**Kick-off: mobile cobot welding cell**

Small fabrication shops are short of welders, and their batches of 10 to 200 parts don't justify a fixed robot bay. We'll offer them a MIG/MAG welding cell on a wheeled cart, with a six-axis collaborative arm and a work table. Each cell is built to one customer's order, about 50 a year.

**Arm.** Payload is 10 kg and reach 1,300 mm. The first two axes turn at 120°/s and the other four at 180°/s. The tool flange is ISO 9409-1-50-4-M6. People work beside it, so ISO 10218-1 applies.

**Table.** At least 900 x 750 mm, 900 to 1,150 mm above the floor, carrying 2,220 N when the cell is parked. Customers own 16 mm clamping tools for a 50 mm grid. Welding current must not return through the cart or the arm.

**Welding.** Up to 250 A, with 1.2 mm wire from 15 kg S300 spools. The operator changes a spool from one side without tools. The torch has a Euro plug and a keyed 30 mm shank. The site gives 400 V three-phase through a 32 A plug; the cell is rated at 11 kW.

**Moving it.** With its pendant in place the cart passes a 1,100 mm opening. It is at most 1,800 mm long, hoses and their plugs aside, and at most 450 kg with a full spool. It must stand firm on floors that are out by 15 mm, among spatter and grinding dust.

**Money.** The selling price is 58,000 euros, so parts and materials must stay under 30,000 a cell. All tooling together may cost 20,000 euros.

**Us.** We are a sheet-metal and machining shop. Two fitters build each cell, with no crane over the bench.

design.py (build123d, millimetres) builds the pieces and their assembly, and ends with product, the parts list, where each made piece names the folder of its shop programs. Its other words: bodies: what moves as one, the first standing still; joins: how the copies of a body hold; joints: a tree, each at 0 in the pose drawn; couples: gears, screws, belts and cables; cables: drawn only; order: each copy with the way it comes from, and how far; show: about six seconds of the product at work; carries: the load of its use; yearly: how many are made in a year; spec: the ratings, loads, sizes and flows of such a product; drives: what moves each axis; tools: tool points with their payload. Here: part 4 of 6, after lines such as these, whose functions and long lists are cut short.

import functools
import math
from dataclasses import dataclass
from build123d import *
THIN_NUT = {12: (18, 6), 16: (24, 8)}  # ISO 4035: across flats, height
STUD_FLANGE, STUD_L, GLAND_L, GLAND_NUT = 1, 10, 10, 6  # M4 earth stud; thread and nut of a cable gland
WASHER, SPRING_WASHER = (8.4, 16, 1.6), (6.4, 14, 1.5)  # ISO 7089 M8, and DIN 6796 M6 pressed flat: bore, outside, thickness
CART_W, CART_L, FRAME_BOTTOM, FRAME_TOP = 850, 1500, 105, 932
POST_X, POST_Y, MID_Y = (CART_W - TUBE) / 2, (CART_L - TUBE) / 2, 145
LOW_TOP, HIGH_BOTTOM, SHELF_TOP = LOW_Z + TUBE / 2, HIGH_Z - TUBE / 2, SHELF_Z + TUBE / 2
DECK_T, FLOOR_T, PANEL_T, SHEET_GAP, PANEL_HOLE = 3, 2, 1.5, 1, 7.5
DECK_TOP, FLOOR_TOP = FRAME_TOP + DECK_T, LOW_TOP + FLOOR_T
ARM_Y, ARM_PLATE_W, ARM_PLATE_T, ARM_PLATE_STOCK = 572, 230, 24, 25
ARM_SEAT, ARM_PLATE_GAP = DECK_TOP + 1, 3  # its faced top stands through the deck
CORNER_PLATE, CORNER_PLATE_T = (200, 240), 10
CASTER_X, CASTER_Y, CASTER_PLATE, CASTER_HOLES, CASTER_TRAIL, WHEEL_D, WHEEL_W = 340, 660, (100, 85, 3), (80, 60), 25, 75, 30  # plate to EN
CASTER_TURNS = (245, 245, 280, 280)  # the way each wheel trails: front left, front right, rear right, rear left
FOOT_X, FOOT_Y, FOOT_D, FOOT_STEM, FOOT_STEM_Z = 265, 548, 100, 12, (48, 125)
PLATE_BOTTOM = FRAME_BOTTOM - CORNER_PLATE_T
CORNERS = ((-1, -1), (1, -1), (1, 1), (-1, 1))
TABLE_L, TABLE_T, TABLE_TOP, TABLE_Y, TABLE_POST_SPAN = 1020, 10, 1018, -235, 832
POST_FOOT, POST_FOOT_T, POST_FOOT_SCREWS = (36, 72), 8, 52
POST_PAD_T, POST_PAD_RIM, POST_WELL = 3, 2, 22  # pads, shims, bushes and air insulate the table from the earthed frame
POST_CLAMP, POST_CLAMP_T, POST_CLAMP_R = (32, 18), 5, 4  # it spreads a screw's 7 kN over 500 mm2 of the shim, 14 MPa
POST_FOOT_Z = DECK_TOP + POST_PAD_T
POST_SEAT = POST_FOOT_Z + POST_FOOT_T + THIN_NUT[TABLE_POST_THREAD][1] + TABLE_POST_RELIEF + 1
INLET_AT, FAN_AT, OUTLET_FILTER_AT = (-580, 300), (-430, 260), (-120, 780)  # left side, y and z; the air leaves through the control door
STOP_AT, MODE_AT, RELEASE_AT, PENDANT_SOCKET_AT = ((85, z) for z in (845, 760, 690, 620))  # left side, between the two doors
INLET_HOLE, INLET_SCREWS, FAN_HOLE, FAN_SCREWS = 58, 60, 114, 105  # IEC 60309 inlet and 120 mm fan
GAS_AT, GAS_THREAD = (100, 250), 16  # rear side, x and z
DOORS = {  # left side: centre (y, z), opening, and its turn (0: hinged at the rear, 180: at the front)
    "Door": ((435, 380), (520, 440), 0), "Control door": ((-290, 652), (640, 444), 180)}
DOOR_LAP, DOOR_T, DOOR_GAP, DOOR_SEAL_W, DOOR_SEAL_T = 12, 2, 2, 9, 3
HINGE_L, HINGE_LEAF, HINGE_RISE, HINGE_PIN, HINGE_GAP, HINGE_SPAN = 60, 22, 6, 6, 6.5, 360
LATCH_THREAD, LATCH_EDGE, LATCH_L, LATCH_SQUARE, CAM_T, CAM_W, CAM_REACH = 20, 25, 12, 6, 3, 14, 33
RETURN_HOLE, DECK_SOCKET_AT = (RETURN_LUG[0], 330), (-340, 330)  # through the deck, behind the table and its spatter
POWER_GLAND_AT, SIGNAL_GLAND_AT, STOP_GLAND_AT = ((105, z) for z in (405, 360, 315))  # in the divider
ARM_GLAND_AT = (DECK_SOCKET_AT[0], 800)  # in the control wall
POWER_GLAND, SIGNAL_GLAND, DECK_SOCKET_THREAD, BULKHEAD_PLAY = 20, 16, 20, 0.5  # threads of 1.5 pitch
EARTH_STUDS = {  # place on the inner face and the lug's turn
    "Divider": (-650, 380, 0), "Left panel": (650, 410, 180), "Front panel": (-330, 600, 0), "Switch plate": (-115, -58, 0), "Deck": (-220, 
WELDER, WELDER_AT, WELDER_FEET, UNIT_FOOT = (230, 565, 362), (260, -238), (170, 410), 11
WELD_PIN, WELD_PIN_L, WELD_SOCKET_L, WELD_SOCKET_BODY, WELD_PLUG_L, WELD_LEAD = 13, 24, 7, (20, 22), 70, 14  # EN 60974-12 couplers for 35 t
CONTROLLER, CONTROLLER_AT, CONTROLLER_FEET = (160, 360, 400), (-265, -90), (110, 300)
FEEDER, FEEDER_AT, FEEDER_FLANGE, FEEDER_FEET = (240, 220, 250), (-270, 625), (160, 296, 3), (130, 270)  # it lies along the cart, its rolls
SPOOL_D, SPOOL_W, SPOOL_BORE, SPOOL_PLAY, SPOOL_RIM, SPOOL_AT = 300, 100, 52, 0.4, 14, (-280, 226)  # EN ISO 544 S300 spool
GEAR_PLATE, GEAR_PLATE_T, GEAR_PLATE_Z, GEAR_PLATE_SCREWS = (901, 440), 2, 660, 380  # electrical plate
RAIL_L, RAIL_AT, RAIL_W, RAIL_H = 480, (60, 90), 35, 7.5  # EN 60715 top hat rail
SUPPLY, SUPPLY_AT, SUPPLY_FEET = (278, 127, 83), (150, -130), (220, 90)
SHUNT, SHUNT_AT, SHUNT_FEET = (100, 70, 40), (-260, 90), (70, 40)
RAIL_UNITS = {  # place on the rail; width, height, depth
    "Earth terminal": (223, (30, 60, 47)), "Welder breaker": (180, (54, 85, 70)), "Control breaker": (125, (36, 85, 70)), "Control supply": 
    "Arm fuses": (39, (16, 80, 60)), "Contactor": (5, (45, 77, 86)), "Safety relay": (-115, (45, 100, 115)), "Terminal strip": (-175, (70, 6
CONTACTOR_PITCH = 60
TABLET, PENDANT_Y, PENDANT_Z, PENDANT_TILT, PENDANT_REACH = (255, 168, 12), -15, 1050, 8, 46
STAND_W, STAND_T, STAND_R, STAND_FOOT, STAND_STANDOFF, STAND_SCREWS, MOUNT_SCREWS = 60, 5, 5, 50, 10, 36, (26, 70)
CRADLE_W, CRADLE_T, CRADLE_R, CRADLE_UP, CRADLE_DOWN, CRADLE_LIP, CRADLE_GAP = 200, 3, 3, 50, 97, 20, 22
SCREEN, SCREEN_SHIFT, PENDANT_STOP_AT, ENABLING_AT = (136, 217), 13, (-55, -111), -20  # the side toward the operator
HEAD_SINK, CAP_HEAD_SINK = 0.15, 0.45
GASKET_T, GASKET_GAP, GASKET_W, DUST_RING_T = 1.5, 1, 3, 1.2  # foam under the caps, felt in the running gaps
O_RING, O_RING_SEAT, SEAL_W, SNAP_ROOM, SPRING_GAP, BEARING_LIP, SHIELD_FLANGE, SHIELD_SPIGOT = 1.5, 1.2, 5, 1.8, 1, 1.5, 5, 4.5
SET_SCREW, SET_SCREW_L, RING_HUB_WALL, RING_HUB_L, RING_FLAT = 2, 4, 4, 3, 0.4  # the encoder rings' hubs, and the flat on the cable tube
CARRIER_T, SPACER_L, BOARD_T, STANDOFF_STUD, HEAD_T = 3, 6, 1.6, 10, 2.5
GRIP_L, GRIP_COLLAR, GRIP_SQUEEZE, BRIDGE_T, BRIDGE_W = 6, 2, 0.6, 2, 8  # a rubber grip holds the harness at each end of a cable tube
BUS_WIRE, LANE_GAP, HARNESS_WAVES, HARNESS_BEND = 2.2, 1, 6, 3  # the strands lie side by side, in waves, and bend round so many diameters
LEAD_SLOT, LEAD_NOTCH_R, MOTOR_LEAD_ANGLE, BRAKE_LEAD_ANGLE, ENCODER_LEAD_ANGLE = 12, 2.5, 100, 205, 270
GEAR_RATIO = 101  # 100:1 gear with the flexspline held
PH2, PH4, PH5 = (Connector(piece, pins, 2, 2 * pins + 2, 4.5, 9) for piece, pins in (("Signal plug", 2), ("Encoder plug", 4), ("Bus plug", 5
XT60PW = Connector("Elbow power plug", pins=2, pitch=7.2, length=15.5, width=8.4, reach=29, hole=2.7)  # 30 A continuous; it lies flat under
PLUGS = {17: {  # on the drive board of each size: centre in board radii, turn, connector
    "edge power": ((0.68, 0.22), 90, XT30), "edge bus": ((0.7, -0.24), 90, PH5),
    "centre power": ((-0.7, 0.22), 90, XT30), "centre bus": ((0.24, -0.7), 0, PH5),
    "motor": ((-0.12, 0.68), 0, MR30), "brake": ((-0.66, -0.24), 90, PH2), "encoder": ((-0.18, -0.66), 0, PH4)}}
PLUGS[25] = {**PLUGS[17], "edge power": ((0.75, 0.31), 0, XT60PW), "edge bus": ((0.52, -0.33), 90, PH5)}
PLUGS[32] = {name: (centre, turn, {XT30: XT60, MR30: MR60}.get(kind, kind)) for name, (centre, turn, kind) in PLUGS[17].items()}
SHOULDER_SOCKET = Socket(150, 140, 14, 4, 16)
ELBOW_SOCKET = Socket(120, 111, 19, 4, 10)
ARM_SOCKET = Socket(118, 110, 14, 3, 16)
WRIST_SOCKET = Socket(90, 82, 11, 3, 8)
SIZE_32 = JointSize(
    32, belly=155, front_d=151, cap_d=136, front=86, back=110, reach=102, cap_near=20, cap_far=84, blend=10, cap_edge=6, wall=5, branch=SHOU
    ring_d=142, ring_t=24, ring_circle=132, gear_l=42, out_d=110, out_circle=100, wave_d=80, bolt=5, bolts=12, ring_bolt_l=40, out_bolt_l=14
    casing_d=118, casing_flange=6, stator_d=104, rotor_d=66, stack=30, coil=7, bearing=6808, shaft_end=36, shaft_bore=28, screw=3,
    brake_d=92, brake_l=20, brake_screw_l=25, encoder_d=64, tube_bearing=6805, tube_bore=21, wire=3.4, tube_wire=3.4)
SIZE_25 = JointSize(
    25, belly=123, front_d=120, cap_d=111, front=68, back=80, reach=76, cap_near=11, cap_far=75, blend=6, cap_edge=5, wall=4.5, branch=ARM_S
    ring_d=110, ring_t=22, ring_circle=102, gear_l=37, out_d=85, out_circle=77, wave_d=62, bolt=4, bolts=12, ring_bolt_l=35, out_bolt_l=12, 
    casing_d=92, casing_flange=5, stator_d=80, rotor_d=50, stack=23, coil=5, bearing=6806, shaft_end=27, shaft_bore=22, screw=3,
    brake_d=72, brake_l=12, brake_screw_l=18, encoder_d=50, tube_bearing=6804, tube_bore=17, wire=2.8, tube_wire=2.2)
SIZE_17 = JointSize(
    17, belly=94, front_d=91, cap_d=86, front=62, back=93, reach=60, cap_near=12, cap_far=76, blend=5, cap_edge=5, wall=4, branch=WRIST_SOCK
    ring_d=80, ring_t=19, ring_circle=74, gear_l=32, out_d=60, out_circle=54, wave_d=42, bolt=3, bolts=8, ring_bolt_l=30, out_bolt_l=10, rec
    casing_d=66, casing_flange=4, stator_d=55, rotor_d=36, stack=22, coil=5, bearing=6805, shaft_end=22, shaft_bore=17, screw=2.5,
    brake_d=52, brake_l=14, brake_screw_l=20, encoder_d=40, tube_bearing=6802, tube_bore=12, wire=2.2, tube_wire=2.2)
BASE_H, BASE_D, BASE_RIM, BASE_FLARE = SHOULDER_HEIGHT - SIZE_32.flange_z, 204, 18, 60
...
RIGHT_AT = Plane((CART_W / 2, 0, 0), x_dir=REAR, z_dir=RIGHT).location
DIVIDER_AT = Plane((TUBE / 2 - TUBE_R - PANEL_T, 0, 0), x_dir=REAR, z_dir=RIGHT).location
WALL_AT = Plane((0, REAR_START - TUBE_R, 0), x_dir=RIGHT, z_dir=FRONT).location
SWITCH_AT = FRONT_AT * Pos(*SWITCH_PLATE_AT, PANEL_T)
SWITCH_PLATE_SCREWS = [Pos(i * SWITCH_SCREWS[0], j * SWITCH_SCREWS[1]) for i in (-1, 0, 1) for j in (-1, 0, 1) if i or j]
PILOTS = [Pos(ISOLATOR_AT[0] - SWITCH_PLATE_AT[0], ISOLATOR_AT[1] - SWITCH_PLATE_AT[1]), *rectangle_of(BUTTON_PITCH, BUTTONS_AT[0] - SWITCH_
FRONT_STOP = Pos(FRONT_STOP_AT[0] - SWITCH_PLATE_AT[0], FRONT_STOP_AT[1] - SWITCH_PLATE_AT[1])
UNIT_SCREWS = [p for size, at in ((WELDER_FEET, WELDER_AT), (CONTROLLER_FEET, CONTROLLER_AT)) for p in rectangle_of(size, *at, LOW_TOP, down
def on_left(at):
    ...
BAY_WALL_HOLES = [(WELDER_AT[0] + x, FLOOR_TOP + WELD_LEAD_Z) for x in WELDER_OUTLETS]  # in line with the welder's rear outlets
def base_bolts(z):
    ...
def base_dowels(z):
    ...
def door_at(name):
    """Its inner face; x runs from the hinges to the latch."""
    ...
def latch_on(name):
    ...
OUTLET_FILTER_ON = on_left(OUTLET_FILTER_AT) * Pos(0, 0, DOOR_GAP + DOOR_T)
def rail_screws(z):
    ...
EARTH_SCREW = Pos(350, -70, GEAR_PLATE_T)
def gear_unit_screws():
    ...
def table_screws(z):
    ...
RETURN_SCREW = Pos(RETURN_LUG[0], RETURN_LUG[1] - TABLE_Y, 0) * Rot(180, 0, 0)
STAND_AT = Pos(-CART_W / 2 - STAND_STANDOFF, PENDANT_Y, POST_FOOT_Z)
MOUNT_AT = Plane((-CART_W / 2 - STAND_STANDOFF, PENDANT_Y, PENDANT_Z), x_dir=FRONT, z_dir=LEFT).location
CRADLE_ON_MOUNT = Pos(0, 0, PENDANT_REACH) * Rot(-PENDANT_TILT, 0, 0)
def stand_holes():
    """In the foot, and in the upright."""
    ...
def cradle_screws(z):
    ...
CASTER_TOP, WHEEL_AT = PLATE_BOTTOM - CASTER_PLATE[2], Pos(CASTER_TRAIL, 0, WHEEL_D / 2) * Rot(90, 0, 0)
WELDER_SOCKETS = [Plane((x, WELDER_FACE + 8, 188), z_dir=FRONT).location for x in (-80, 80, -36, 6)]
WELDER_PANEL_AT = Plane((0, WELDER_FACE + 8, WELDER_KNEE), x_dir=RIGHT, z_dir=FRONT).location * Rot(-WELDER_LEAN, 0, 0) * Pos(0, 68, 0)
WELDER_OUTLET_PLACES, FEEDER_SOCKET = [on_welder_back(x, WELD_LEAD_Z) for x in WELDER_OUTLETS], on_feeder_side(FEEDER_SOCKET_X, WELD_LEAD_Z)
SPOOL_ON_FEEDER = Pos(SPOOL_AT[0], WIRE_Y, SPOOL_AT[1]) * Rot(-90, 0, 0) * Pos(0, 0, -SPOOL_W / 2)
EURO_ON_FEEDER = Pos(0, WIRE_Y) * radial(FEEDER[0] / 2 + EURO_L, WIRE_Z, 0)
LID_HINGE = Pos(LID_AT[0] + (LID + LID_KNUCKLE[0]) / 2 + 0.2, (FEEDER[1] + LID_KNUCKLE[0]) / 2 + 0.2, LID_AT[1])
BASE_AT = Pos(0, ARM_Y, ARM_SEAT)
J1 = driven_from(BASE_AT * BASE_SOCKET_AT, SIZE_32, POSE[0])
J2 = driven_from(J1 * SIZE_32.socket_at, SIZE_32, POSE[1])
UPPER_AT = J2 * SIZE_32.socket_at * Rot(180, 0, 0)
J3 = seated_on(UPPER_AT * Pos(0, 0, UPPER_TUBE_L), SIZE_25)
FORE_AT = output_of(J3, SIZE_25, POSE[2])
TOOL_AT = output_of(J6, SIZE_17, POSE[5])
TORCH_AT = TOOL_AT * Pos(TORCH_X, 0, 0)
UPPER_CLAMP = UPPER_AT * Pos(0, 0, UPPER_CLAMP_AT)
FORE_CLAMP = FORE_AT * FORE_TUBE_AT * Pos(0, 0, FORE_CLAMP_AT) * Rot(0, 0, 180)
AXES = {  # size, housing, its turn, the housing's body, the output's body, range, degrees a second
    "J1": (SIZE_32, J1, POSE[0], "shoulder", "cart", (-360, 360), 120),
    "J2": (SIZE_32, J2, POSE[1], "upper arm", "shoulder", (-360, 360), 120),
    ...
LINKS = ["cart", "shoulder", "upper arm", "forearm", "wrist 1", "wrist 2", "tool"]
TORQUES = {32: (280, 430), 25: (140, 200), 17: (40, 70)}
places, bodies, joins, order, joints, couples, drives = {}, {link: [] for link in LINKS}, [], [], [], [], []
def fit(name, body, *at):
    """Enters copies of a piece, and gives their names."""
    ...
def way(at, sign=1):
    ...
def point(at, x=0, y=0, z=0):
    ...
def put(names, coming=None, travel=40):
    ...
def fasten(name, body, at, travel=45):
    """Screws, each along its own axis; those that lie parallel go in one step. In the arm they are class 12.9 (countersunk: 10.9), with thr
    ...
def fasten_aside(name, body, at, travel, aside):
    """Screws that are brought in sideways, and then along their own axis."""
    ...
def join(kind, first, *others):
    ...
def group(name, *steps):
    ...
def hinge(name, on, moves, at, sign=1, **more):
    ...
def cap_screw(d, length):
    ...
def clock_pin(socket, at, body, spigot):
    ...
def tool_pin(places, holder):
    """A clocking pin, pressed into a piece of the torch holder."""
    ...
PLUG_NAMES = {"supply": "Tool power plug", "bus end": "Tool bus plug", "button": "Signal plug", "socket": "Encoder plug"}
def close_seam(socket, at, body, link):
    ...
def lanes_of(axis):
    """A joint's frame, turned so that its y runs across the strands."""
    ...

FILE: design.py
def build_joint(axis):
    """One joint, built aside; gives its group and its housing."""
    s, at, turn, fixed, output, limits, speed = AXES[axis]
    rotor, out, n = f"{axis} rotor", at * Rot(0, 0, turn), s.gear
    front, rear, long = way(at), way(at, -1), s.front + s.back

    def piece(name, body, place=at):
        return fit(f"{name} {n}", body, place)

    def bearing(number, z, inner_body, journal):
        place = at * Pos(0, 0, z)
        return fit(f"Bearing {number} outer", fixed, place) + join("press", fit(f"Bearing {number} inner", inner_body, place), journal)

    def snap_ring(name, body, groove):
        return put(join("snap", piece(name, body, at * Pos(0, 0, s.snap_z)), groove), front, 60)

    def screws(name, body, local, frame=at):
        return fasten(name, body, [frame * p for p in local], 70)

    housing, casing, shield, carrier = (piece(name, fixed) for name in ("Housing", "Motor casing", "End shield", "Carrier"))
    shaft, flange, tube = piece("Rotor shaft", rotor), piece("Output flange", output, out), piece("Cable tube", output)
    stator, magnets = join("glue", piece("Stator", fixed), casing), join("glue", piece("Rotor", rotor), shaft)
    wave, flexspline = join("press", piece("Wave generator", rotor), shaft), piece("Flexspline", fixed)
    # The front bearing holds the rotor both ways, between shoulders and snap rings; the rear one's outer ring slides in the end shield, against the spring
    rotor_group = group(f"{axis} rotor", put(shaft), put(magnets, rear, long), put(bearing(s.bearing, s.rear_bearing_z, rotor, shaft), rear, 60))
    motor = group(f"{axis} motor", put(casing), put(bearing(s.bearing, s.front_bearing_z, rotor, shaft), front, 30), snap_ring("Bore ring", fixed, casing),
                  put(stator, rear, 80), put(rotor_group, rear, long), snap_ring("Shaft ring", rotor, shaft),
                  put(join("press", piece("Shaft seal", fixed), casing), front, 60), put(piece("Wave spring", fixed), rear, 50), put(join("press", shield, casing), rear, 60),
                  *screws(f"Standoff {n}", fixed, posts(s, s.shield_z)), put(piece("Brake", fixed) + piece("Brake disc", rotor), rear, 60),
                  *screws(cap_screw(s.screw, s.brake_screw_l), fixed, brake_screws(s, s.brake_z)), put(piece("O-ring", fixed, at * Pos(0, 0, s.boss_z - O_RING_SEAT / 2)), front, 50))
    output_group = group(f"{axis} output", put(flange), put(join("glue", tube, flange), rear, 30), put(join("press", piece("V-ring", output, out), tube), rear, long),
                         put(piece("Flange O-ring", output, out * Pos(0, 0, s.out_z + O_RING_SEAT / 2)), rear, long), clock_pin(s.output, out * Pos(0, 0, s.flange_z), output, flange))
    carrier_group = group(f"{axis} carrier", put(carrier), put(join("glue", bearing(s.tube_bearing, s.tube_z, output, tube), carrier), rear, 20),
                          put(join("glue", piece("Thermal pad", fixed), carrier), rear, 20),
                          put(piece("Encoder head", fixed), front, 20), *screws(cap_screw(2, 5), fixed, head_screws(s, s.carrier_z)))
    board = piece("Drive board", fixed, at * board_at(s))
    spacers = fit(f"Board spacer M{s.screw}", fixed, *(at * p for p in posts(s, s.carrier_z)))
    risers = fit(f"Board spacer M{s.screw}", fixed, *(at * p for p in posts(s, s.board_z)[::2]))
    plugs = [fit(kind.piece, fixed, at * plug_at(s, name))[0] for name, (_, _, kind) in PLUGS[n].items()]
    join("solder", board, spacers, risers, plugs)
    board_group = group(f"{axis} board", put(board), put(spacers, front, 20), put(risers + plugs, rear, 20))
    bridge = piece("Harness bridge", fixed, at * bridge_at(s))
    front_grip = join("press", piece("Harness grip", output, lanes_of(axis) * Pos(0, 0, s.mouth_z)), tube)
    rear_grip = join("press", piece("Harness grip", fixed, lanes_of(axis) * Pos(0, 0, s.bridge_z) * Rot(0, 180, 0)), bridge)
    spline = piece("Circular spline", output, out)
    gear = piece("Output bearing", fixed) + flexspline + spline + wave
    # The wave generator is pressed home, with under 4.5 kN, while the shaft's bare rear end stands on an anvil; the encoder's ring goes on afterwards
    whole = group(axis, put(housing), put(motor, front, long), put(gear, front, 80),
                  *screws(cap_screw(s.bolt, s.ring_bolt_l), fixed, ring_of(s.ring_circle, s.bolts, s.gear_z + s.ring_t, 180 / s.bolts)),
                  put(piece("Motor encoder ring", rotor), rear, 80), *screws("Set screw", rotor, lifted([motor_ring_screw(s)], SET_SCREW_L)),
                  put(join("glue", piece("Dust ring", fixed, at * Pos(0, 0, s.front)), housing), front, 20), put(output_group, front, long),
                  *screws(cap_screw(s.bolt, s.out_bolt_l), output, output_bolts(s, s.mouth_z - s.bolt - 0.5), out),
                  put(piece("Output encoder ring", output), rear, 80), *screws("Set screw", output, lifted([output_ring_screw(s)], SET_SCREW_L)),
                  put(carrier_group, rear, 80), put(board_group, rear, 80), put(bridge, rear, 60),
                  *screws(cap_screw(s.screw, 16), fixed, posts(s, s.board_z)[1::2]), *screws(cap_screw(s.screw, 25), fixed, posts(s, s.bridge_z)[::2]),
                  put(join("glue", piece("Cap gasket", fixed, at * s.seam.location * Pos(0, 0, -GASKET_T)), housing), rear, 100),
                  put(front_grip, front, 20), put(rear_grip, rear, 60))
    carried = LINKS.index(output) > LINKS.index(fixed)
    hinge(axis, *((fixed, output) if carried else (output, fixed)), at * Pos(0, 0, s.gear_z + s.ring_t / 2), 1 if carried else -1, range=list(limits))
    hinge(rotor, fixed, rotor, at * Pos(0, 0, s.stack_top))
    couples.append({"follows": rotor, "drive": axis, "ratio": GEAR_RATIO, "between": wave + (spline if carried else flexspline), "unit": True})
    drives.append({"joint": axis, "by": stator + magnets, "rated": TORQUES[n][0], "peak": TORQUES[n][1], "speed": speed, "brake": True})
    return whole, housing


def fit_cap(axis):
    s, at, _, body = AXES[axis][:4]
    cap, seats = fit(f"Cap {s.gear}", body, at), [at * p for p in cap_inserts(s)]
    inserts = fit("Insert M3", body, *seats)
    join("press", cap, inserts)  # set with heat
    order.append(put(group(f"{axis} cap", put(cap), *(put([name], way(p), 10) for name, p in zip(inserts, seats))), way(at, -1), 100))
    order.extend(fasten("Countersunk screw M3x10", body, lifted([at * p for p in cap_screws(s)], -CAP_HEAD_SINK), 20))


def earth_stud_at(sheet):
    x, y, turn = EARTH_STUDS[sheet]
    sheets = {"Divider": DIVIDER_AT, "Left panel": LEFT_AT, "Front panel": FRONT_AT, "Switch plate": SWITCH_AT, "Deck": Pos(0, 0, FRAME_TOP), "Control door": door_at("Control door")}
    return sheets[sheet] * Pos(x, y) * Rot(180, 0, turn)


def body_of(sheet):
    return sheet.lower() if sheet in DOORS else "cart"


def earth(sheet):
    """A stud, welded on before the coat and masked, with its lug and lock nut."""
    at, body = earth_stud_at(sheet), body_of(sheet)
    stud = fit("Earth stud", body, at)
    join("weld", [f"{sheet}-1"], stud)
    return [put(names, way(at), 15) for names in (stud, fit("Earth lug", body, at * Pos(0, 0, STUD_FLANGE)), fit("Lock nut M4", body, at * Pos(0, 0, STUD_FLANGE + 1)))]


def bulkhead(name, thread, at, sheet):
    """A fitting through a sheet, and its nut behind."""
    return [put(fit(name, "cart", at), way(at), 30), put(fit(f"Bulkhead nut M{thread}", "cart", at * Pos(0, 0, -sheet) * Rot(180, 0, 0)), way(at, -1), 30)]


def air_filter(body, at):
    return fit("Fan filter", body, at) + fit("Filter mat", body, at)


def door(name):
    """Gives the step that hangs it, with its hinges welded on before the coat, and the steps that follow the coat, for which it is swung open."""
    at, body = door_at(name), body_of(name)
    leaf, latch, knob = fit(name, body, at), at * latch_on(name), f"{body} latch"
    welded, fitted = [put(leaf)], [put(join("glue", fit(f"{name} seal", body, at * Pos(0, 0, -DOOR_SEAL_T)), leaf), RIGHT)]
    if name == "Control door":
        stud, *lug = earth(name)
        welded.append(stud)
        fitted += [*lug, put(air_filter(body, OUTLET_FILTER_ON), LEFT),
                   *fasten("Button screw M4x10", body, [OUTLET_FILTER_ON * p for p in rectangle_of((FAN_SCREWS, FAN_SCREWS), z=-DOOR_T, down=True)])]
    x = -DOORS[name][1][0] / 2 - DOOR_LAP - HINGE_GAP
    pins = [at * Plane((x, j * HINGE_SPAN / 2, HINGE_RISE - DOOR_GAP), x_dir=(-1, 0, 0), z_dir=(0, 1, 0)).location for j in (-1, 1)]
    fixed, moving = fit("Hinge pin leaf", "cart", *pins), fit("Hinge door leaf", body, *pins)
    join("weld", ["Left panel-1"], fixed)
    join("weld", leaf, moving)
    lock = fit("Latch body", body, latch) + fit("Latch knob", knob, latch)
    hinge(body, "cart", body, pins[0], -1, range=[0, 180], after={knob: 90}, holds_by="hand")
    hinge(knob, body, knob, latch, range=[0, 90], holds_by=lock)  # its stops, its lock and its friction ring are inside
    welded += [put(list(pair), LEFT) for pair in zip(fixed, moving)]
    fitted += [put(lock, LEFT), put(fit(f"Bulkhead nut M{LATCH_THREAD}", body, latch * Pos(0, 0, -DOOR_T) * Rot(180, 0, 0)), RIGHT, 30), put(fit("Latch cam", knob, latch), RIGHT, 30),
               *fasten("Button screw M4x8", knob, [latch * Pos(0, 0, -LATCH_L - CAM_T - 0.1) * Rot(180, 0, 0)], 15)]
    return put(group(body, *welded), LEFT), fitted


def build_frame():
    """The weldment: MAG fillets at the tubes' ends, stitch welds on the sheets."""
    tubes = {name: fit(name, "cart", *at) for name, (_, at) in MEMBERS.items()}
    (front_left, rear_left), (low_cross, high_cross), (low_spine, high_spine) = ([[c] for c in tubes[n]] for n in ("Left corner post", "Cross rail", "Spine rail"))
    front_right, rear_right, left_shelf, bearers = tubes["Bay corner post"], tubes["Rear right post"], tubes["Bearer"][:1], tubes["Bearer"][1:]
    front_post, centre_post, left_post, right_post = (tubes[n] for n in ("Front middle post", "Centre post", "Left middle post", "Right middle post"))
    rails = {}
    for level, cross, spine in (("bottom", low_cross, low_spine), ("top", high_cross, high_spine)):
        front, rear, left, right = rails[level] = [tubes[f"{side} {level} rail"] for side in ("Front", "Rear", "Left", "Right")]
        join("weld", front, front_left, front_right, spine, front_post)
        join("weld", rear, rear_left, rear_right)
        join("weld", left, front_left, rear_left, cross, left_post)
        join("weld", right, front_right, rear_right, cross, right_post)
        join("weld", cross, spine, centre_post)
    join("weld", left_shelf, left_post, rear_left)
    join("weld", tubes["Right shelf rail"], right_post, rear_right)
    join("weld", tubes["Bay rail"], centre_post, right_post)
    floor_bearer = join("weld", tubes["Feeder bearer"], low_cross, rails["bottom"][1])
    join("weld", high_cross, bearers)
    join("weld", rails["top"][1], bearers)
    plates = fit("Corner plate", "cart", *(Pos(i * CART_W / 2, j * CART_L / 2, PLATE_BOTTOM + CORNER_PLATE_T * (i != j)) * Rot(180 * (j < 0), 180 * (i < 0), 0) for i, j in CORNERS))
    front, rear, left, right = rails["bottom"]
    for plate, one, other in zip(plates, (front, front, rear, rear), (left, right, right, left)):
        join("weld", [plate], one, other)
    floor = join("weld", fit("Floor", "cart", Pos(0, 0, LOW_TOP)), front, rear, left, right)
    shelf = join("weld", fit("Shelf", "cart", Pos(0, 0, SHELF_TOP)), left_shelf, tubes["Right shelf rail"], tubes["Bay rail"])
    divider = join("weld", fit("Divider", "cart", DIVIDER_AT), front_post, centre_post)
    bay_wall = join("weld", fit("Bay wall", "cart", WALL_AT), centre_post, right_post)
    control_wall = join("weld", fit("Control wall", "cart", WALL_AT), centre_post, left_post)
    arm_plate = join("weld", fit("Arm plate", "cart", Pos(0, ARM_Y, ARM_SEAT - ARM_PLATE_T)), bearers)
    order.append(put(plates))
    for names in (front + rear, left + right, low_cross, low_spine + floor_bearer, front_left + front_right + rear_right + rear_left, front_post + centre_post + left_post + right_post, floor,
                  left_shelf + tubes["Right shelf rail"], tubes["Bay rail"], shelf, divider + control_wall):
        order.append(put(names, UP, 900))
    order.append(put(bay_wall, FRONT, 200))
    front, rear, left, right = rails["top"]
    arm_seat = group("arm seat", put(arm_plate), put(bearers, UP, 60))  # welded, then faced and drilled, before it goes into the frame
    for names in (front + rear, left + right, high_cross, high_spine, arm_seat):
        order.append(put(names, UP, 60))
    order.extend(earth("Divider"))
    order.extend(fasten("Rivet nut", "cart", OPEN_NUTS, 15) + fasten_aside("Rivet nut", "cart", FEEDER_SCREWS, 20, FEEDER_WAYS))  # after the powder coat
    for nut, place in enumerate(RIVET_NUTS, 1):
        join("crimp", [f"Rivet nut-{nut}"], [copy for name, (length, ats) in MEMBERS.items() for copy, at in zip(tubes[name], ats) if lies_on(place, length, at)])
    return arm_plate


def build_running_gear():
    for k, ((i, j), turn) in enumerate(zip(CORNERS, CASTER_TURNS), 1):
        at = Pos(i * CASTER_X, j * CASTER_Y)
        fork, wheel, swivel = f"caster fork {k}", f"caster wheel {k}", at * Rot(0, 0, turn)
        order.append(put(fit("Caster plate", "cart", at) + fit("Caster fork", fork, swivel) + fit("Caster hub", wheel, swivel * WHEEL_AT) + fit("Caster tyre", wheel, swivel * WHEEL_AT), DOWN))
        order.extend(fasten("Button screw M8x12", "cart", [at * p for p in rectangle_of(CASTER_HOLES, z=CASTER_TOP, down=True)], 20))
        hinge(f"caster swivel {k}", "cart", fork, at * Pos(0, 0, CASTER_TOP - 9))
        hinge(wheel, fork, wheel, swivel * WHEEL_AT)
        at = Pos(i * FOOT_X, j * FOOT_Y)  # screwed down and locked, it counts as part of the cart; it lifts 20 for rolling
        foot = fit("Foot pad", "cart", at) + fit("Foot stem", "cart", at) + fit("Lock nut M12", "cart", at * Pos(0, 0, PLATE_BOTTOM - THIN_NUT[FOOT_STEM][1]))
        order.append(put(group(f"foot {k}", put(foot[:2]), put(foot[2:], UP, 50)), DOWN, 50))


WELDER_ON, CONTROLLER_ON = (Pos(*at, FLOOR_TOP) for at in (WELDER_AT, CONTROLLER_AT))
FEEDER_ON = Pos(*FEEDER_AT, FLOOR_TOP) * Rot(0, 0, 90)
WELDING_PLUGS = lifted([*(WELDER_ON * p for p in WELDER_OUTLET_PLACES), FEEDER_ON * FEEDER_SOCKET], WELD_SOCKET_L)  # plus, minus, and the feeder's
RAIL_ON = GEAR_PLATE_AT * Pos(*RAIL_AT, GEAR_PLATE_T)
SUPPLY_ON, SHUNT_ON = (GEAR_PLATE_AT * Pos(*at, GEAR_PLATE_T) for at in (SUPPLY_AT, SHUNT_AT))
GAS_ON = REAR_AT * Pos(-GAS_AT[0], GAS_AT[1], PANEL_T)
CRADLE_AT = MOUNT_AT * CRADLE_ON_MOUNT * Rot(0, 0, -90)
TABLET_AT = CRADLE_AT * Pos(CRADLE_DOWN - TABLET[1] / 2, 0, CRADLE_T)
TABLE_AT = Pos(0, TABLE_Y, TABLE_TOP - TABLE_T)
BUTTON_NAMES = ("Start button", "Pause button", "Stop button", "Reset button")


def on_rail(name, second=False):
    return RAIL_ON * Pos(RAIL_UNITS[name][0] - second * CONTACTOR_PITCH, 0, 0)


def grommets(name, sheet, *at):
    names = fit(name, "cart", *at)
    join("snap", sheet, names)
    order.append(put(names, way(at[0]), 15))

def build_equipment():
    order.extend(bulkhead("Power gland", POWER_GLAND, DIVIDER_AT * Pos(*POWER_GLAND_AT, PANEL_T), PANEL_T))
    for at in (SIGNAL_GLAND_AT, STOP_GLAND_AT):
        order.extend(bulkhead("Signal gland", SIGNAL_GLAND, DIVIDER_AT * Pos(*at, PANEL_T), PANEL_T))
    order.extend(bulkhead("Power gland", POWER_GLAND, WALL_AT * Pos(*ARM_GLAND_AT, PANEL_T), PANEL_T))
    grommets("Panel grommet", ["Bay wall-1"], *(WALL_AT * Pos(*at) for at in BAY_WALL_HOLES))
    grommets("Panel grommet", ["Shelf-1"], Pos(*RETURN_HOLE, SHELF_TOP))
    rail = fit("DIN rail", "cart", RAIL_ON)
    units = [fit(name, "cart", on_rail(name, second)) for name in RAIL_UNITS for second in range(1 + (name == "Contactor"))]
    join("clamp", rail, *units)
    lug, through = GEAR_PLATE_AT * EARTH_SCREW, [GEAR_PLATE_AT * p for p in (*rail_screws(GEAR_PLATE_T), EARTH_SCREW)]
    gear = group("electrical plate", put(fit("Electrical plate", "cart", GEAR_PLATE_AT)), put(rail + fit("Earth lug", "cart", lug * Rot(0, 0, 90)), LEFT),
                 *fasten("Button screw M4x10", "cart", lifted(through, 1)), *fasten("Lock nut M4", "cart", [p * Pos(0, 0, -GEAR_PLATE_T) * Rot(180, 0, 0) for p in through]),
                 *(put(names, FRONT, RAIL_L) for names in reversed(units)), put(fit("Arm supply", "cart", SUPPLY_ON) + fit("Braking shunt", "cart", SHUNT_ON), LEFT),
                 *fasten("Button screw M4x8", "cart", [GEAR_PLATE_AT * p for p in gear_unit_screws()]))
    order.append({"put": gear, "path": [[-30, 0, 0], [0, -950, 0]]})
    order.extend(fasten_aside("Button screw M6x16", "cart", lifted(GEAR_SCREWS, GEAR_PLATE_T), 40, [(-450, -math.copysign(100, p.position.Y), 0) for p in GEAR_SCREWS]))
    order.append(put(fit("Controller", "cart", CONTROLLER_ON), LEFT, 300))
    panel = WELDER_ON * WELDER_PANEL_AT
    order.append(put(fit("Welder", "cart", WELDER_ON) + fit("Welder panel", "cart", panel) + fit("Welder knob", "cart", panel * Pos(0, -18, 2)) + fit("Welder cover", "cart", panel)
                     + fit("Welder socket", "cart", *(WELDER_ON * p for p in WELDER_SOCKETS[:2] + WELDER_OUTLET_PLACES)) + fit("Welder gas cap", "cart", WELDER_ON * WELDER_SOCKETS[2] * Pos(0, -12, 0)), RIGHT, 350))
    spool = FEEDER_ON * SPOOL_ON_FEEDER
    feeder = fit("Wire feeder", "cart", FEEDER_ON) + fit("Feeder lid", "feeder lid", FEEDER_ON * LID_HINGE)
    hinge("feeder lid", "cart", "feeder lid", FEEDER_ON * LID_HINGE, -1, range=[0, 100], after={"door latch": 90, "door": 120}, holds_by=feeder)  # its catch is inside
    order.append({"put": feeder + fit("Feeder socket", "cart", FEEDER_ON * FEEDER_SOCKET), "path": [[60, 0, 0], [0, 600, 0]]})
    order.extend(fasten_aside("Button screw M6x16", "cart", lifted(FEEDER_SCREWS, FLOOR_T + FEEDER_FLANGE[2]), 20, FEEDER_WAYS))
    order.extend(fasten("Welding plug", "cart", WELDING_PLUGS, 700))
    order.append(put(fit("Wire spool", "spool", spool * Pos(0, 0, SPOOL_PLAY)), LEFT, 220))
    order.append(put(fit("Spool nut", "cart", spool * Pos(0, 0, SPOOL_W + 2 * SPOOL_PLAY)), LEFT, 120))
    hinge("spool", "cart", "spool", spool * Pos(0, 0, SPOOL_W / 2))
    order.extend(fasten("Button screw M6x12", "cart", UNIT_SCREWS, 20))


def build_top(arm_plate):
    deck = fit("Deck", "cart", Pos(0, 0, FRAME_TOP))
    order.append(put(group("deck", put(deck), *earth("Deck"), *bulkhead("Deck socket", DECK_SOCKET_THREAD, Pos(*DECK_SOCKET_AT, DECK_TOP), DECK_T)), UP))
    order.extend(fasten("Button screw M6x16", "cart", lifted(DECK_SCREWS, DECK_T), 20))
    grommets("Deck grommet", deck, Pos(*RETURN_HOLE, FRAME_TOP))
    order.append(put(fit("Post pad", "cart", *(Pos(*at, DECK_TOP) for at in TABLE_POSTS)), UP))
    for k, at in enumerate(TABLE_POSTS, 1):  # each is set to height and locked in its foot at the bench
        post = group(f"table post {k}", put(fit("Table post", "cart", Pos(*at, POST_SEAT) * Rot(0, 0, 90))), put(fit("Lock nut M16", "cart", Pos(*at, POST_FOOT_Z + POST_FOOT_T)), DOWN, 30),
                     put(fit("Post foot", "cart", Pos(*at, POST_FOOT_Z)), DOWN, 30))
        order.append(put(post, UP, 30))
    order.append(put(fit("Stand pad", "cart", Pos(-POST_X, PENDANT_Y, DECK_TOP)), UP))
    stand = fit("Pendant stand", "cart", STAND_AT)
    holder = group("pendant holder", put(fit("Pendant cradle", "cart", CRADLE_AT)), put(fit("Pendant mount", "cart", MOUNT_AT), way(CRADLE_AT, -1)),
                   *fasten("Countersunk screw M4x8", "cart", [CRADLE_AT * p for p in cradle_screws(CRADLE_T - HEAD_SINK)], 10), put(stand, RIGHT),
                   *fasten("Button screw M5x12", "cart", [STAND_AT * p for p in stand_holes()[1]], 15))
    order.append(put(holder, UP))
    insulated = POST_SCREWS + STAND_FOOT_SCREWS
    order.extend(fasten("Post bush", "cart", lifted(insulated, DECK_T), 80))
    # The stand's foot is a shim thinner than the posts' feet: with one shim more, the same bushes and screws fit
    order.extend(fasten("Post shim", "cart", [Pos(p.position) for p in lifted(STAND_FOOT_SCREWS, POST_FOOT_Z + STAND_T - FRAME_TOP)], 80))
    rise = POST_FOOT_Z + POST_FOOT_T - FRAME_TOP
    for name, height in (("Post shim", POST_PAD_T), ("Post clamp", POST_CLAMP_T), ("Spring washer M6", SPRING_WASHER[2]), ("Button screw M6x35", 0)):
        order.extend(fasten(name, "cart", [Pos(p.position) for p in lifted(insulated, rise)], 80))
        rise += height
    lug = TABLE_AT * RETURN_SCREW
    table = group("table", put(fit("Table", "cart", TABLE_AT)), put(fit("Return lug", "cart", lug * Rot(0, 0, -90)), DOWN),
                  *fasten("Washer M8", "cart", lifted([lug], 3)), *fasten("Button screw M8x12", "cart", lifted([lug], 3 + WASHER[2])))
    order.append(put(table, UP))
    order.extend(fasten("Countersunk screw M10x25", "cart", [TABLE_AT * p for p in table_screws(TABLE_T - HEAD_SINK)]))
    pendant = join("rests", fit("Tablet", "cart", TABLET_AT), ["Pendant cradle-1"]) + fit("Pendant stop", "cart", TABLET_AT * Pos(*PENDANT_STOP_AT, TABLET[2]))
    pendant += fit("Enabling switch", "cart", TABLET_AT * Pos(ENABLING_AT, -TABLET[0] / 2, TABLET[2] / 2) * Rot(90, 0, 0))
    order.append(put(pendant, way(CRADLE_AT * Rot(0, -90, 0)), 160))
    dowels = fit("Base dowel", "cart", *base_dowels(ARM_SEAT - BASE_DOWEL_IN))
    join("press", arm_plate, dowels)
    order.append(put(dowels, UP))


def build_arm():
    base, plug = fit("Base", "cart", BASE_AT), BASE_AT * BASE_PLUG_AT
    order.append(put(group("base", put(base), put(fit("Arm receptacle", "cart", plug), way(plug))), UP))
    order.extend(fasten(cap_screw(8, 40), "cart", base_bolts(ARM_SEAT + BASE_RIM)))
    joint, shoulder = build_joint("J1")
    order.append(put(joint, UP))
    close_seam(SHOULDER_SOCKET, BASE_AT * BASE_SOCKET_AT, "cart", base)
    joint, housing = build_joint("J2")
    order.append(put(joint, way(J2, -1)))
    close_seam(SHOULDER_SOCKET, J1 * SIZE_32.socket_at, "shoulder", shoulder)
    upper = fit("Upper arm", "upper arm", UPPER_AT)
    order.append(put(group("upper arm", put(upper), *(clock_pin(k, UPPER_AT * at, "upper arm", upper) for k, at in UPPER_ARM_ENDS)), way(UPPER_AT)))
    close_seam(SHOULDER_SOCKET, J2 * SIZE_32.socket_at, "upper arm", housing)
    joint, housing = build_joint("J3")
    order.append(put(joint, way(UPPER_AT)))
    close_seam(ARM_SOCKET, J3 * SIZE_25.socket_at, "upper arm", housing)
    fore = fit("Forearm", "forearm", FORE_AT)
    order.append(put(group("forearm", put(fore), clock_pin(WRIST_SOCKET, FORE_AT * FORE_SPIGOT_AT, "forearm", fore)), way(FORE_AT)))
    close_seam(ELBOW_SOCKET, FORE_AT, "forearm", fore)
    for axis in ("J4", "J5", "J6"):
        joint, housing = build_joint(axis)
        socket = AXES[axis][1] * SIZE_17.socket_at
        order.append(put(joint, way(socket)))
        close_seam(WRIST_SOCKET, socket, AXES[axis][3], housing)
    flange, ports = fit("Tool flange", "tool", TOOL_AT), [TOOL_AT * tool_port(a) for a in (TEACH_ANGLE, TOOL_SOCKET_ANGLE)]
    board, inward = fit("Tool board", "tool", TOOL_AT * TOOL_BOARD_AT), way(TOOL_AT, -1)
    spacers = fit("Board spacer M3", "tool", *(TOOL_AT * p for p in tool_board_screws(FLANGE_WALL_Z)))
    plugs = [fit(PLUG_NAMES[name], "tool", TOOL_AT * tool_plug_at(name))[0] for name in TOOL_PLUGS]
    join("solder", board, spacers, plugs)
    board = group("tool board", put(board), put(spacers, way(TOOL_AT), 20), put(plugs, inward, 20))
    flange_group = group("tool flange", put(flange), put(board, inward), *fasten("Button screw M3x12", "tool", [TOOL_AT * p for p in tool_board_screws(TOOL_BOARD_Z)]),
                         *(put(fit(name, "tool", at), way(at), 20) for name, at in zip(("Teach button", "Tool socket"), ports)))
    order.append(put(flange_group, way(TOOL_AT)))
    close_seam(WRIST_SOCKET, TOOL_AT, "tool", flange)
    for axis in AXES:
        fit_cap(axis)
    for name, body, at, ears in (("Upper arm", "upper arm", UPPER_CLAMP, UPPER_CLAMP_EARS), ("Forearm", "forearm", FORE_CLAMP, FORE_CLAMP_EARS)):
        guide, strap = fit(f"{name} hose guide", body, at), fit(f"{name} strap", body, at * Rot(0, 0, 180))
        join("clamp", [f"{name}-1"], guide, strap)
        outward = way(at * Rot(-90, 0, 0))
        order.extend([put(guide, outward, 70), put(strap, [-v for v in outward], 70)])
        order.extend(fasten("Tapping screw", body, [at * Rot(0, 0, 180) * p for p in clamp_screws(ears, CLAMP_GAP / 2 + CLAMP_EAR_T)], 90))


def build_tool():
    out, side = way(TOOL_AT), way(TOOL_AT * Rot(0, 90, 0))
    adapter_at, sensor_at, bracket_at, block_at = (TOOL_AT * Pos(0, 0, z) for z in (FLANGE_L, SENSOR_Z, BRACKET_Z, BLOCK_Z))
    adapter = fit("Flange adapter", "tool", adapter_at)
    pin = join("press", fit("Flange dowel", "tool", adapter_at * Pos(ISO_CIRCLE / 2, 0, -6)), adapter)
    order.append(put(group("adapter", put(adapter), put(pin, way(TOOL_AT, -1), 15)), out))
    order.extend(fasten(cap_screw(6, 20), "tool", [adapter_at * p for p in ring_of(ISO_CIRCLE, 4, ADAPTER_L - 7, 45)]))
    sensor = [name for piece in ("Shock sensor", "Sensor nose", "Guide button") for name in fit(piece, "tool", sensor_at)]
    order.append(put(group("sensor", put(sensor), tool_pin([sensor_at * p for p in SENSOR_PIN], sensor[:1])), out))
    order.extend(fasten(cap_screw(4, 60), "tool", [sensor_at * p for p in sensor_screws(SENSOR_L - 10)], 90))
    spacer, bracket = fit("Bracket spacer", "tool", TOOL_AT * Pos(0, 0, HUB_Z)), fit("Torch bracket", "tool", bracket_at)
    pin = join("press", fit("Spacer dowel", "tool", *(TOOL_AT * p for p in hub_pin(HUB_Z - HUB_PIN_OUT))), spacer)
    order.append(put(group("spacer", put(spacer), put(pin, out, 30)), out))
    order.append(put(group("bracket", put(bracket), tool_pin([bracket_at * p for p in foot_pin(BRACKET_H)], bracket)), out))
    order.extend(fasten(cap_screw(6, 55), "tool", [bracket_at * p for p in hub_screws(BRACKET_T)], 70))
    block = fit("Torch clamp", "tool", block_at)
    order.append(put(group("torch clamp", put(block), tool_pin([block_at * p for p in TORCH_KEY], block)), out))
    order.extend(fasten(cap_screw(5, 35), "tool", [block_at * p for p in foot_screws(BLOCK_L - 10)], 50))
    body = fit("Torch body", "tool", TORCH_AT)
    torch = [name for piece in ("Torch collar", "Torch boot", "Torch neck") for name in fit(piece, "tool", TORCH_AT)]
    torch += [name for piece in ("Nozzle insulator", "Contact tip", "Gas nozzle") for name in fit(piece, "tool", TORCH_AT * NOZZLE_AT)]
    cap = fit("Torch clamp cap", "tool", block_at)
    join("clamp", body, block, cap)
    order.extend([put(body + torch, side, 60), put(cap, side)])
    order.extend(fasten(cap_screw(4, 30), "tool", [block_at * p for p in block_cap_screws(BLOCK_FRONT - 4.5)]))


def build_panels():
    front = fit("Front panel", "cart", FRONT_AT)
    nuts = fit("Clinch nut M3", "cart", *(SWITCH_AT * p * Pos(0, 0, -PANEL_T) * Rot(180, 0, 0) for p in SWITCH_PLATE_SCREWS))
    join("press", front, nuts)
    isolator, *buttons = (SWITCH_AT * p * Pos(0, 0, PANEL_T) for p in PILOTS)
    front_stop = SWITCH_AT * FRONT_STOP * Pos(0, 0, PANEL_T)
    switch = fit("Isolator plate", "cart", isolator) + fit("Isolator knob", "isolator knob", isolator)
    hinge("isolator", "cart", "isolator knob", isolator * Pos(0, 0, 10), range=[0, 90], holds_by=switch)  # its detent is in the switch block
    switches = group("switch plate", put(fit("Switch plate", "cart", SWITCH_AT)), *earth("Switch plate"), put(fit("Legend plate", "cart", *buttons), FRONT),
                     put([fit(name, "cart", at * Pos(0, 0, 1))[0] for name, at in zip(BUTTON_NAMES, buttons)], FRONT), put(switch + fit("Emergency stop", "cart", front_stop), FRONT),
                     put(fit("Contact block", "cart", *lifted([*buttons, front_stop], -PANEL_T)) + fit("Isolator body", "cart", isolator * Pos(0, 0, -PANEL_T)), REAR))
    front = group("front panel", put(front), *earth("Front panel"), put(nuts, REAR, 10), put(switches, FRONT, 100), *fasten("Button screw M3x6", "cart", [SWITCH_AT * p * Pos(0, 0, PANEL_T) for p in SWITCH_PLATE_SCREWS], 10))
    stop, mode, release, inlet, fan, socket = (on_left(at) for at in (STOP_AT, MODE_AT, RELEASE_AT, INLET_AT, FAN_AT, PENDANT_SOCKET_AT))
    stud, *lug = earth("Left panel")
    hung, fitted = zip(*(door(name) for name in DOORS))
    left = group("left panel", put(fit("Left panel", "cart", LEFT_AT)), stud, *hung, *lug, *(step for steps in fitted for step in steps), *bulkhead("Pendant socket", SIGNAL_GLAND, socket, PANEL_T),
                 put(fit("Emergency stop", "cart", stop) + fit("Mode switch", "cart", mode) + fit("Brake release", "cart", release) + fit("Mains inlet", "cart", inlet), LEFT), put(air_filter("cart", fan), LEFT),
                 put(fit("Contact block", "cart", *lifted([stop, mode, release], -PANEL_T)) + fit("Fan", "cart", fan * Pos(0, 0, -PANEL_T)), RIGHT),
                 *fasten("Button screw M4x8", "cart", [inlet * p for p in rectangle_of((INLET_SCREWS, INLET_SCREWS), z=-PANEL_T, down=True)]),
                 *fasten(cap_screw(4, 35), "cart", [fan * p for p in rectangle_of((FAN_SCREWS, FAN_SCREWS), z=-PANEL_T - 25, down=True)]))
    rear = group("rear panel", put(fit("Rear panel", "cart", REAR_AT)), *bulkhead("Gas coupling", GAS_THREAD, GAS_ON, PANEL_T))
    for panel, side, screws, travel in ((front, FRONT, FRONT_SCREWS, 100), (left, LEFT, LEFT_SCREWS, 70), (rear, REAR, REAR_SCREWS, 40), (fit("Right panel", "cart", RIGHT_AT), RIGHT, RIGHT_SCREWS, 40)):
        order.append(put(panel, side, travel))
        order.extend(fasten("Button screw M6x16", "cart", lifted(screws, PANEL_T), 20))
    order.append(put(fit("Torch plug", "cart", FEEDER_ON * EURO_ON_FEEDER), REAR))


arm_plate = build_frame()
build_running_gear()
build_equipment()
build_top(arm_plate)
build_panels()
build_arm()
build_tool()


def placed(name, piece):
    return [place * piece for place in places[name]]


# ================================================================ cables
# Rails:
#   400 V 3~ 32 A: mains inlet > isolator (three poles and neutral) > welder breaker (3P 25 A) > welder, 16 A at most.
#   230 V 10 A: control breaker (with a 30 mA residual trip) > control supply and arm supply, 8 A together.
#   Earth: inlet > earth terminal > a wire each to the electrical plate, the frame (at the divider), the deck, the control door, the left panel, the front panel and the switch plate.
#     The welder and the supplies are earthed by a core of their cables, the arm by a core of its cable to the receptacle's shell and by its bare seat.
#   24 V 5 A: control supply (current limited) > terminal strip > controller, safety relay, pendant, fan and the buttons' contact blocks.
#   48 V drives, 30 A: arm supply (holds 30 A on overload, and does not shut down) > two contactors in series > controller (with the braking shunt) > deck socket >
#     arm cable > base > one PTFE pair from board to board, 4 mm2 to J2 and 2.5 mm2 to J3 > 15 A fuse on J3's board > 1.5 mm2 in the wrist.
#     The bridges step the voltage down, so a motor draws its peak current from this rail only at full speed (J2: 1,290 W, 27 A). The controller plans
#     each move within 1,300 W for the arm and 650 W for the wrist, and slows a move that would take more; logic and brakes take 55 W of the supply's 1,500.
#     Plugs: XT60 (30 A continuous) in and out of J1 and J2 and into J3, XT30 (15 A) behind the fuse. Motors: MR60 (30 A) at J1 and J2, MR30 (15 A, 30 A for a burst) from J3 on.
#     The minus is earthed at the arm supply alone, and no board's return touches its housing. A suppressor diode on each drive board clips the rail as the contactors close.
#   48 V logic, 2 A: arm supply > arm fuses > bus cable > every drive board's converter. It stays on in a stop, and with it the encoders.
#   48 V brakes, 2 A: arm supply > arm fuses > the safety relay's two contacts in series > bus cable > the six coils, 0.9 A. No bridge feeds back into it.
# Each drive board feeds its motor (three phase wires), its brake (own switch, released under power) and its encoder head; the bus cable (CAN, logic, brakes) links them.
# The tool board ends the CAN pair with 120 ohms. It reads the teach button and the tool socket (12 V, fused at 0.5 A), which takes the shock sensor's lead.
# The safety relay reads the three emergency stops (switch plate, left panel, pendant), the mode switch and the pendant's enabling switch, in two channels each.
#   The mode switch is keyed (ISO 10218-1, 5.7): it stays in automatic or in teach, and its key comes out in both.
#   Automatic: the relay holds while all three stops are out, with the pendant in its cradle, and Start runs the program.
#   Teach: it holds only while the enabling switch is at mid travel too, and its mode outputs make the controller keep to 250 mm/s, ignore Start and strike no arc.
#   A stop, or a turn of the key, drops it until Reset is pressed. It then opens both contactors, cuts the brake rail, which sets the brakes,
#   and opens the welder's stop input by a cable of its own, which ends the arc and the wire feed.
# To free someone after a stop, the brake release key is held over: it feeds the brake rail alone, the axis chosen on the pendant lets go, and its shorted windings damp it.
# Welding circuit, 250 A, 35 mm2: the welder's rear plus socket > plug, lead and plug > the feeder's socket > torch hose > contact tip;
#   table > return lug > lead and plug > the welder's rear minus socket. The front sockets stay free. The table is insulated from the earthed cart.
# Gas: cylinder's regulator > gas coupling > hose > the feeder's valve > torch hose > nozzle.
# The arm's harness is three loose strands of extra fine, torsion-rated wire. At each joint a grip on the output and a grip on the bridge hold them, so that no twist
#   or pull reaches a plug; between the grips they lie in waves, with over twice the slack that a whole turn takes up.
# The torch hose hangs free behind the cart, in a loop that pays out as the arm turns.
# Cables of several cores, and the torch hose with its wire, gas and current, are each drawn as one
cables = []
PAIR = ((0.5, "red plastic"), (-0.5, "black plastic"))


def run(d, finish, *corners, bend=3.6):
    """A cable through corners (body, point), rounded to a radius of bend diameters."""
    points = [Vector(*p) for _, p in corners]
    ways = [(b - a).normalized() for a, b in zip(points, points[1:])]
    through = [(corners[0][0], points[0], ways[0])]
    for (body, _), p, before, after in zip(corners[1:], points[1:], ways, ways[1:]):
        back = bend * d * math.tan(math.radians(before.get_angle(after)) / 2)
        through += [(body, p - before * back, before), (body, p + after * back, after)]
    through.append((corners[-1][0], points[-1], ways[-1]))
    kept = [t for t, last in zip(through, [None, *through]) if not last or (t[1] - last[1]).length > 0.5]
    cables.append({"d": d, "finish": finish, "through": [[body, [round(v, 2) for v in p], [round(v, 4) for v in w]] for body, p, w in kept]})


def drape(d, finish, start, *stations, end):
    """A hose in a free curve: start and end are its ways at the two ends, and a station (body, point) may add a way of its own."""
    points = [Vector(*station[1]) for station in stations]
    ways = [Vector(*start), *((p - a).normalized() + (b - p).normalized() for a, p, b in zip(points, points[1:], points[2:])), Vector(*end)]
    through = [[body, [round(v, 2) for v in p], [round(v, 4) for v in (Vector(*own[0]) if own else w).normalized()]] for (body, p, *own), w in zip(stations, ways)]
    cables.append({"d": d, "finish": finish, "through": through})


def on(body, at, *points):
    return [(body, point(at, *p)) for p in points]


def strand(d, colour, *corners):
    run(d, colour, *corners, bend=HARNESS_BEND)

def to_plug(axis, start, plug, pin, d):
    """Up from (x, y) beside or through the drive board, over, and down into a plug; into a lying one, round a loop."""
    s, at, _, body = AXES[axis][:4]
    kind, bend = PLUGS[s.gear][plug][2], HARNESS_BEND * d + 0.6
    contact = plug_at(s, plug) * Pos(pin * kind.pitch, 0, 0)
    if kind is XT60PW:
        end, low, high = ((contact * Pos(0, kind.reach + y, kind.width / 2 + z)).position for y, z in ((0, 0), (bend, 0), (bend, 2 * bend)))
        return on(body, at, (*start, high.Z), tuple(high), tuple(low), tuple(end))
    end = (contact * Pos(0, 0, kind.reach)).position
    top = min(end.Z, s.bridge_z - GRIP_COLLAR) - bend
    return on(body, at, (*start, top), (end.X, end.Y, top), tuple(end))


def through_branch(axis, side, plug, pin, d):
    """From the middle of the branch, back along the motor, to a plug."""
    s, at, _, body = AXES[axis][:4]
    x = math.sqrt(s.wire_way**2 - side**2)
    return on(body, at, (x, side, 0)) + to_plug(axis, (x, side), f"edge {plug}", pin, d)


def through_tube(axis, lane, plug, pin, d):
    """From the grip in the output's mouth, in waves along the cable tube, through the grip on the bridge, to a plug."""
    s, at, _, body, output = AXES[axis][:5]
    lanes, side, first = lanes_of(axis), lane * s.lane, s.mouth_z - GRIP_L - 2
    swing = math.sqrt(((s.tube_bore - s.tube_wire) / 2 - 0.2) ** 2 - s.lane**2)
    waves = [((-1) ** k * min(swing, 1.5 * s.tube_wire), side, first + (k - 0.5) * (s.tube_z - first) / HARNESS_WAVES) for k in range(1, HARNESS_WAVES + 1)]
    start = (at.inverse() * lanes * Pos(0, side)).position
    return on(output, lanes, (0, side, first)) + on(body, lanes, *waves, (0, side, s.tube_z)) + to_plug(axis, (start.X, start.Y), f"centre {plug}", pin, d)


def through_tool_flange(lane, plug, pin):
    """From a lying plug on the tool board, round a loop, to the grip in the mouth of J6."""
    (_, reach, height), at, side = LYING_PLUGS[plug], tool_plug_at(plug), lane * SIZE_17.lane
    x, turn = -2 * pin * SUPPLY_PINS[0][0], reach + math.copysign(TOOL_LOOP + max(side, 0), reach)
    y = (TOOL_BOARD_AXES.inverse() * at * Pos(x, turn)).position.Y
    return on("tool", TOOL_AT * at, (x, reach, height / 2), (x, turn, height / 2)) + on("tool", TOOL_AT * TOOL_BOARD_AXES, (side, y, TOOL_LOOP_Z), (side, 0, TOOL_LOOP_Z))


def wire_arm():
    strands = (("power", 0.5, 1, "red plastic"), ("power", -0.5, 0, "black plastic"), ("bus", 0, -1, "white plastic"))
    for plug, pin, lane, colour in strands:
        def lay(s):
            return (s.wire if plug == "power" else BUS_WIRE), lane * (s.wire + LANE_GAP)

        d, side = lay(SIZE_32)
        strand(d, colour, *on("cart", BASE_AT, (12 - BASE_PLUG_FACE, side, BASE_PLUG_Z), (0, side, BASE_PLUG_Z)), *through_tube("J1", lane, plug, pin, d))
        for branch, tube, size in (("J1", "J2", SIZE_32), ("J4", "J3", SIZE_17), ("J5", "J4", SIZE_17), ("J6", "J5", SIZE_17)):
            d, side = lay(size)
            bend = on("forearm", FORE_AT, (0, -side, FORE_OFFSET)) if tube == "J3" else []
            strand(d, colour, *through_branch(branch, side, plug, pin, d)[::-1], *bend, *through_tube(tube, lane, plug, pin, d))
        d, side = lay(SIZE_25)
        strand(d, colour, *through_branch("J2", side, plug, pin, d)[::-1], *through_branch("J3", -side, plug, pin, d))
        d = lay(SIZE_17)[0]
        strand(d, colour, *through_tool_flange(lane, "supply" if plug == "power" else "bus end", pin), *through_tube("J6", lane, plug, pin, d))
    for plug, angle, pins in (("button", TEACH_ANGLE, (-0.5, 0.5)), ("socket", TOOL_SOCKET_ANGLE, (-1.5, -0.5, 0.5, 1.5))):
        for pin, colour in zip(pins, ("brown plastic", "blue plastic", "white plastic", "black plastic")):
            end, low = (tool_plug_at(plug) * Pos(2 * pin, 0, PH2.reach)).position, WRIST_SOCKET.depth + 1.5
            inside = on("tool", TOOL_AT * Rot(0, 0, angle), *((r, 2 * pin, z) for r, z in ((FLANGE_ROOM / 2, TOOL_PORT_Z), (FLANGE_ROOM / 2 - 5, TOOL_PORT_Z), (FLANGE_ROOM / 2 - 5, low))))
            run(1.2, colour, *inside, *on("tool", TOOL_AT, (end.X, end.Y, low), tuple(end)))
    for axis, (s, at, _, body, *_) in AXES.items():
        def lead(d, colour, angle, r, z, side, plug, pin, rise=0):
            inner, outer = ((Rot(0, 0, angle) * Pos(x, side, height)).position for x, height in ((r, z), (s.wire_way, z + rise)))
            strand(d, colour, *on(body, at, tuple(inner), tuple(outer)), *to_plug(axis, (outer.X, outer.Y), plug, pin, d))

        for pin, colour in zip((-1, 0, 1), ("brown plastic", "black plastic", "grey plastic")):
            lead(s.wire - 0.4, colour, MOTOR_LEAD_ANGLE, s.stator_d / 2 - 2, s.stack_z - s.coil / 2, -3.5 * pin, "motor", pin)
        for pin, colour in PAIR:
            lead(1.4, colour, BRAKE_LEAD_ANGLE, s.brake_d / 2, s.brake_z + 4, -4 * pin, "brake", pin)
        for pin, colour in ((-1, "white plastic"), (1, "blue plastic")):  # two twisted pairs: supply and data
            lead(1.8, colour, ENCODER_LEAD_ANGLE, s.encoder_d / 2 + 2.5, s.carrier_top + HEAD_T / 2, 2 * pin, "encoder", pin, rise=3.5)
    port = TOOL_AT * Rot(0, 0, TOOL_SOCKET_ANGLE)
    run(4, "black rubber", *on("tool", port, (WRIST_SOCKET.outside / 2 + 12, 0, TOOL_PORT_Z), (74, 0, TOOL_PORT_Z), (74, 0, SENSOR_Z + 30), (SENSOR_D / 2, 0, SENSOR_Z + 30)))
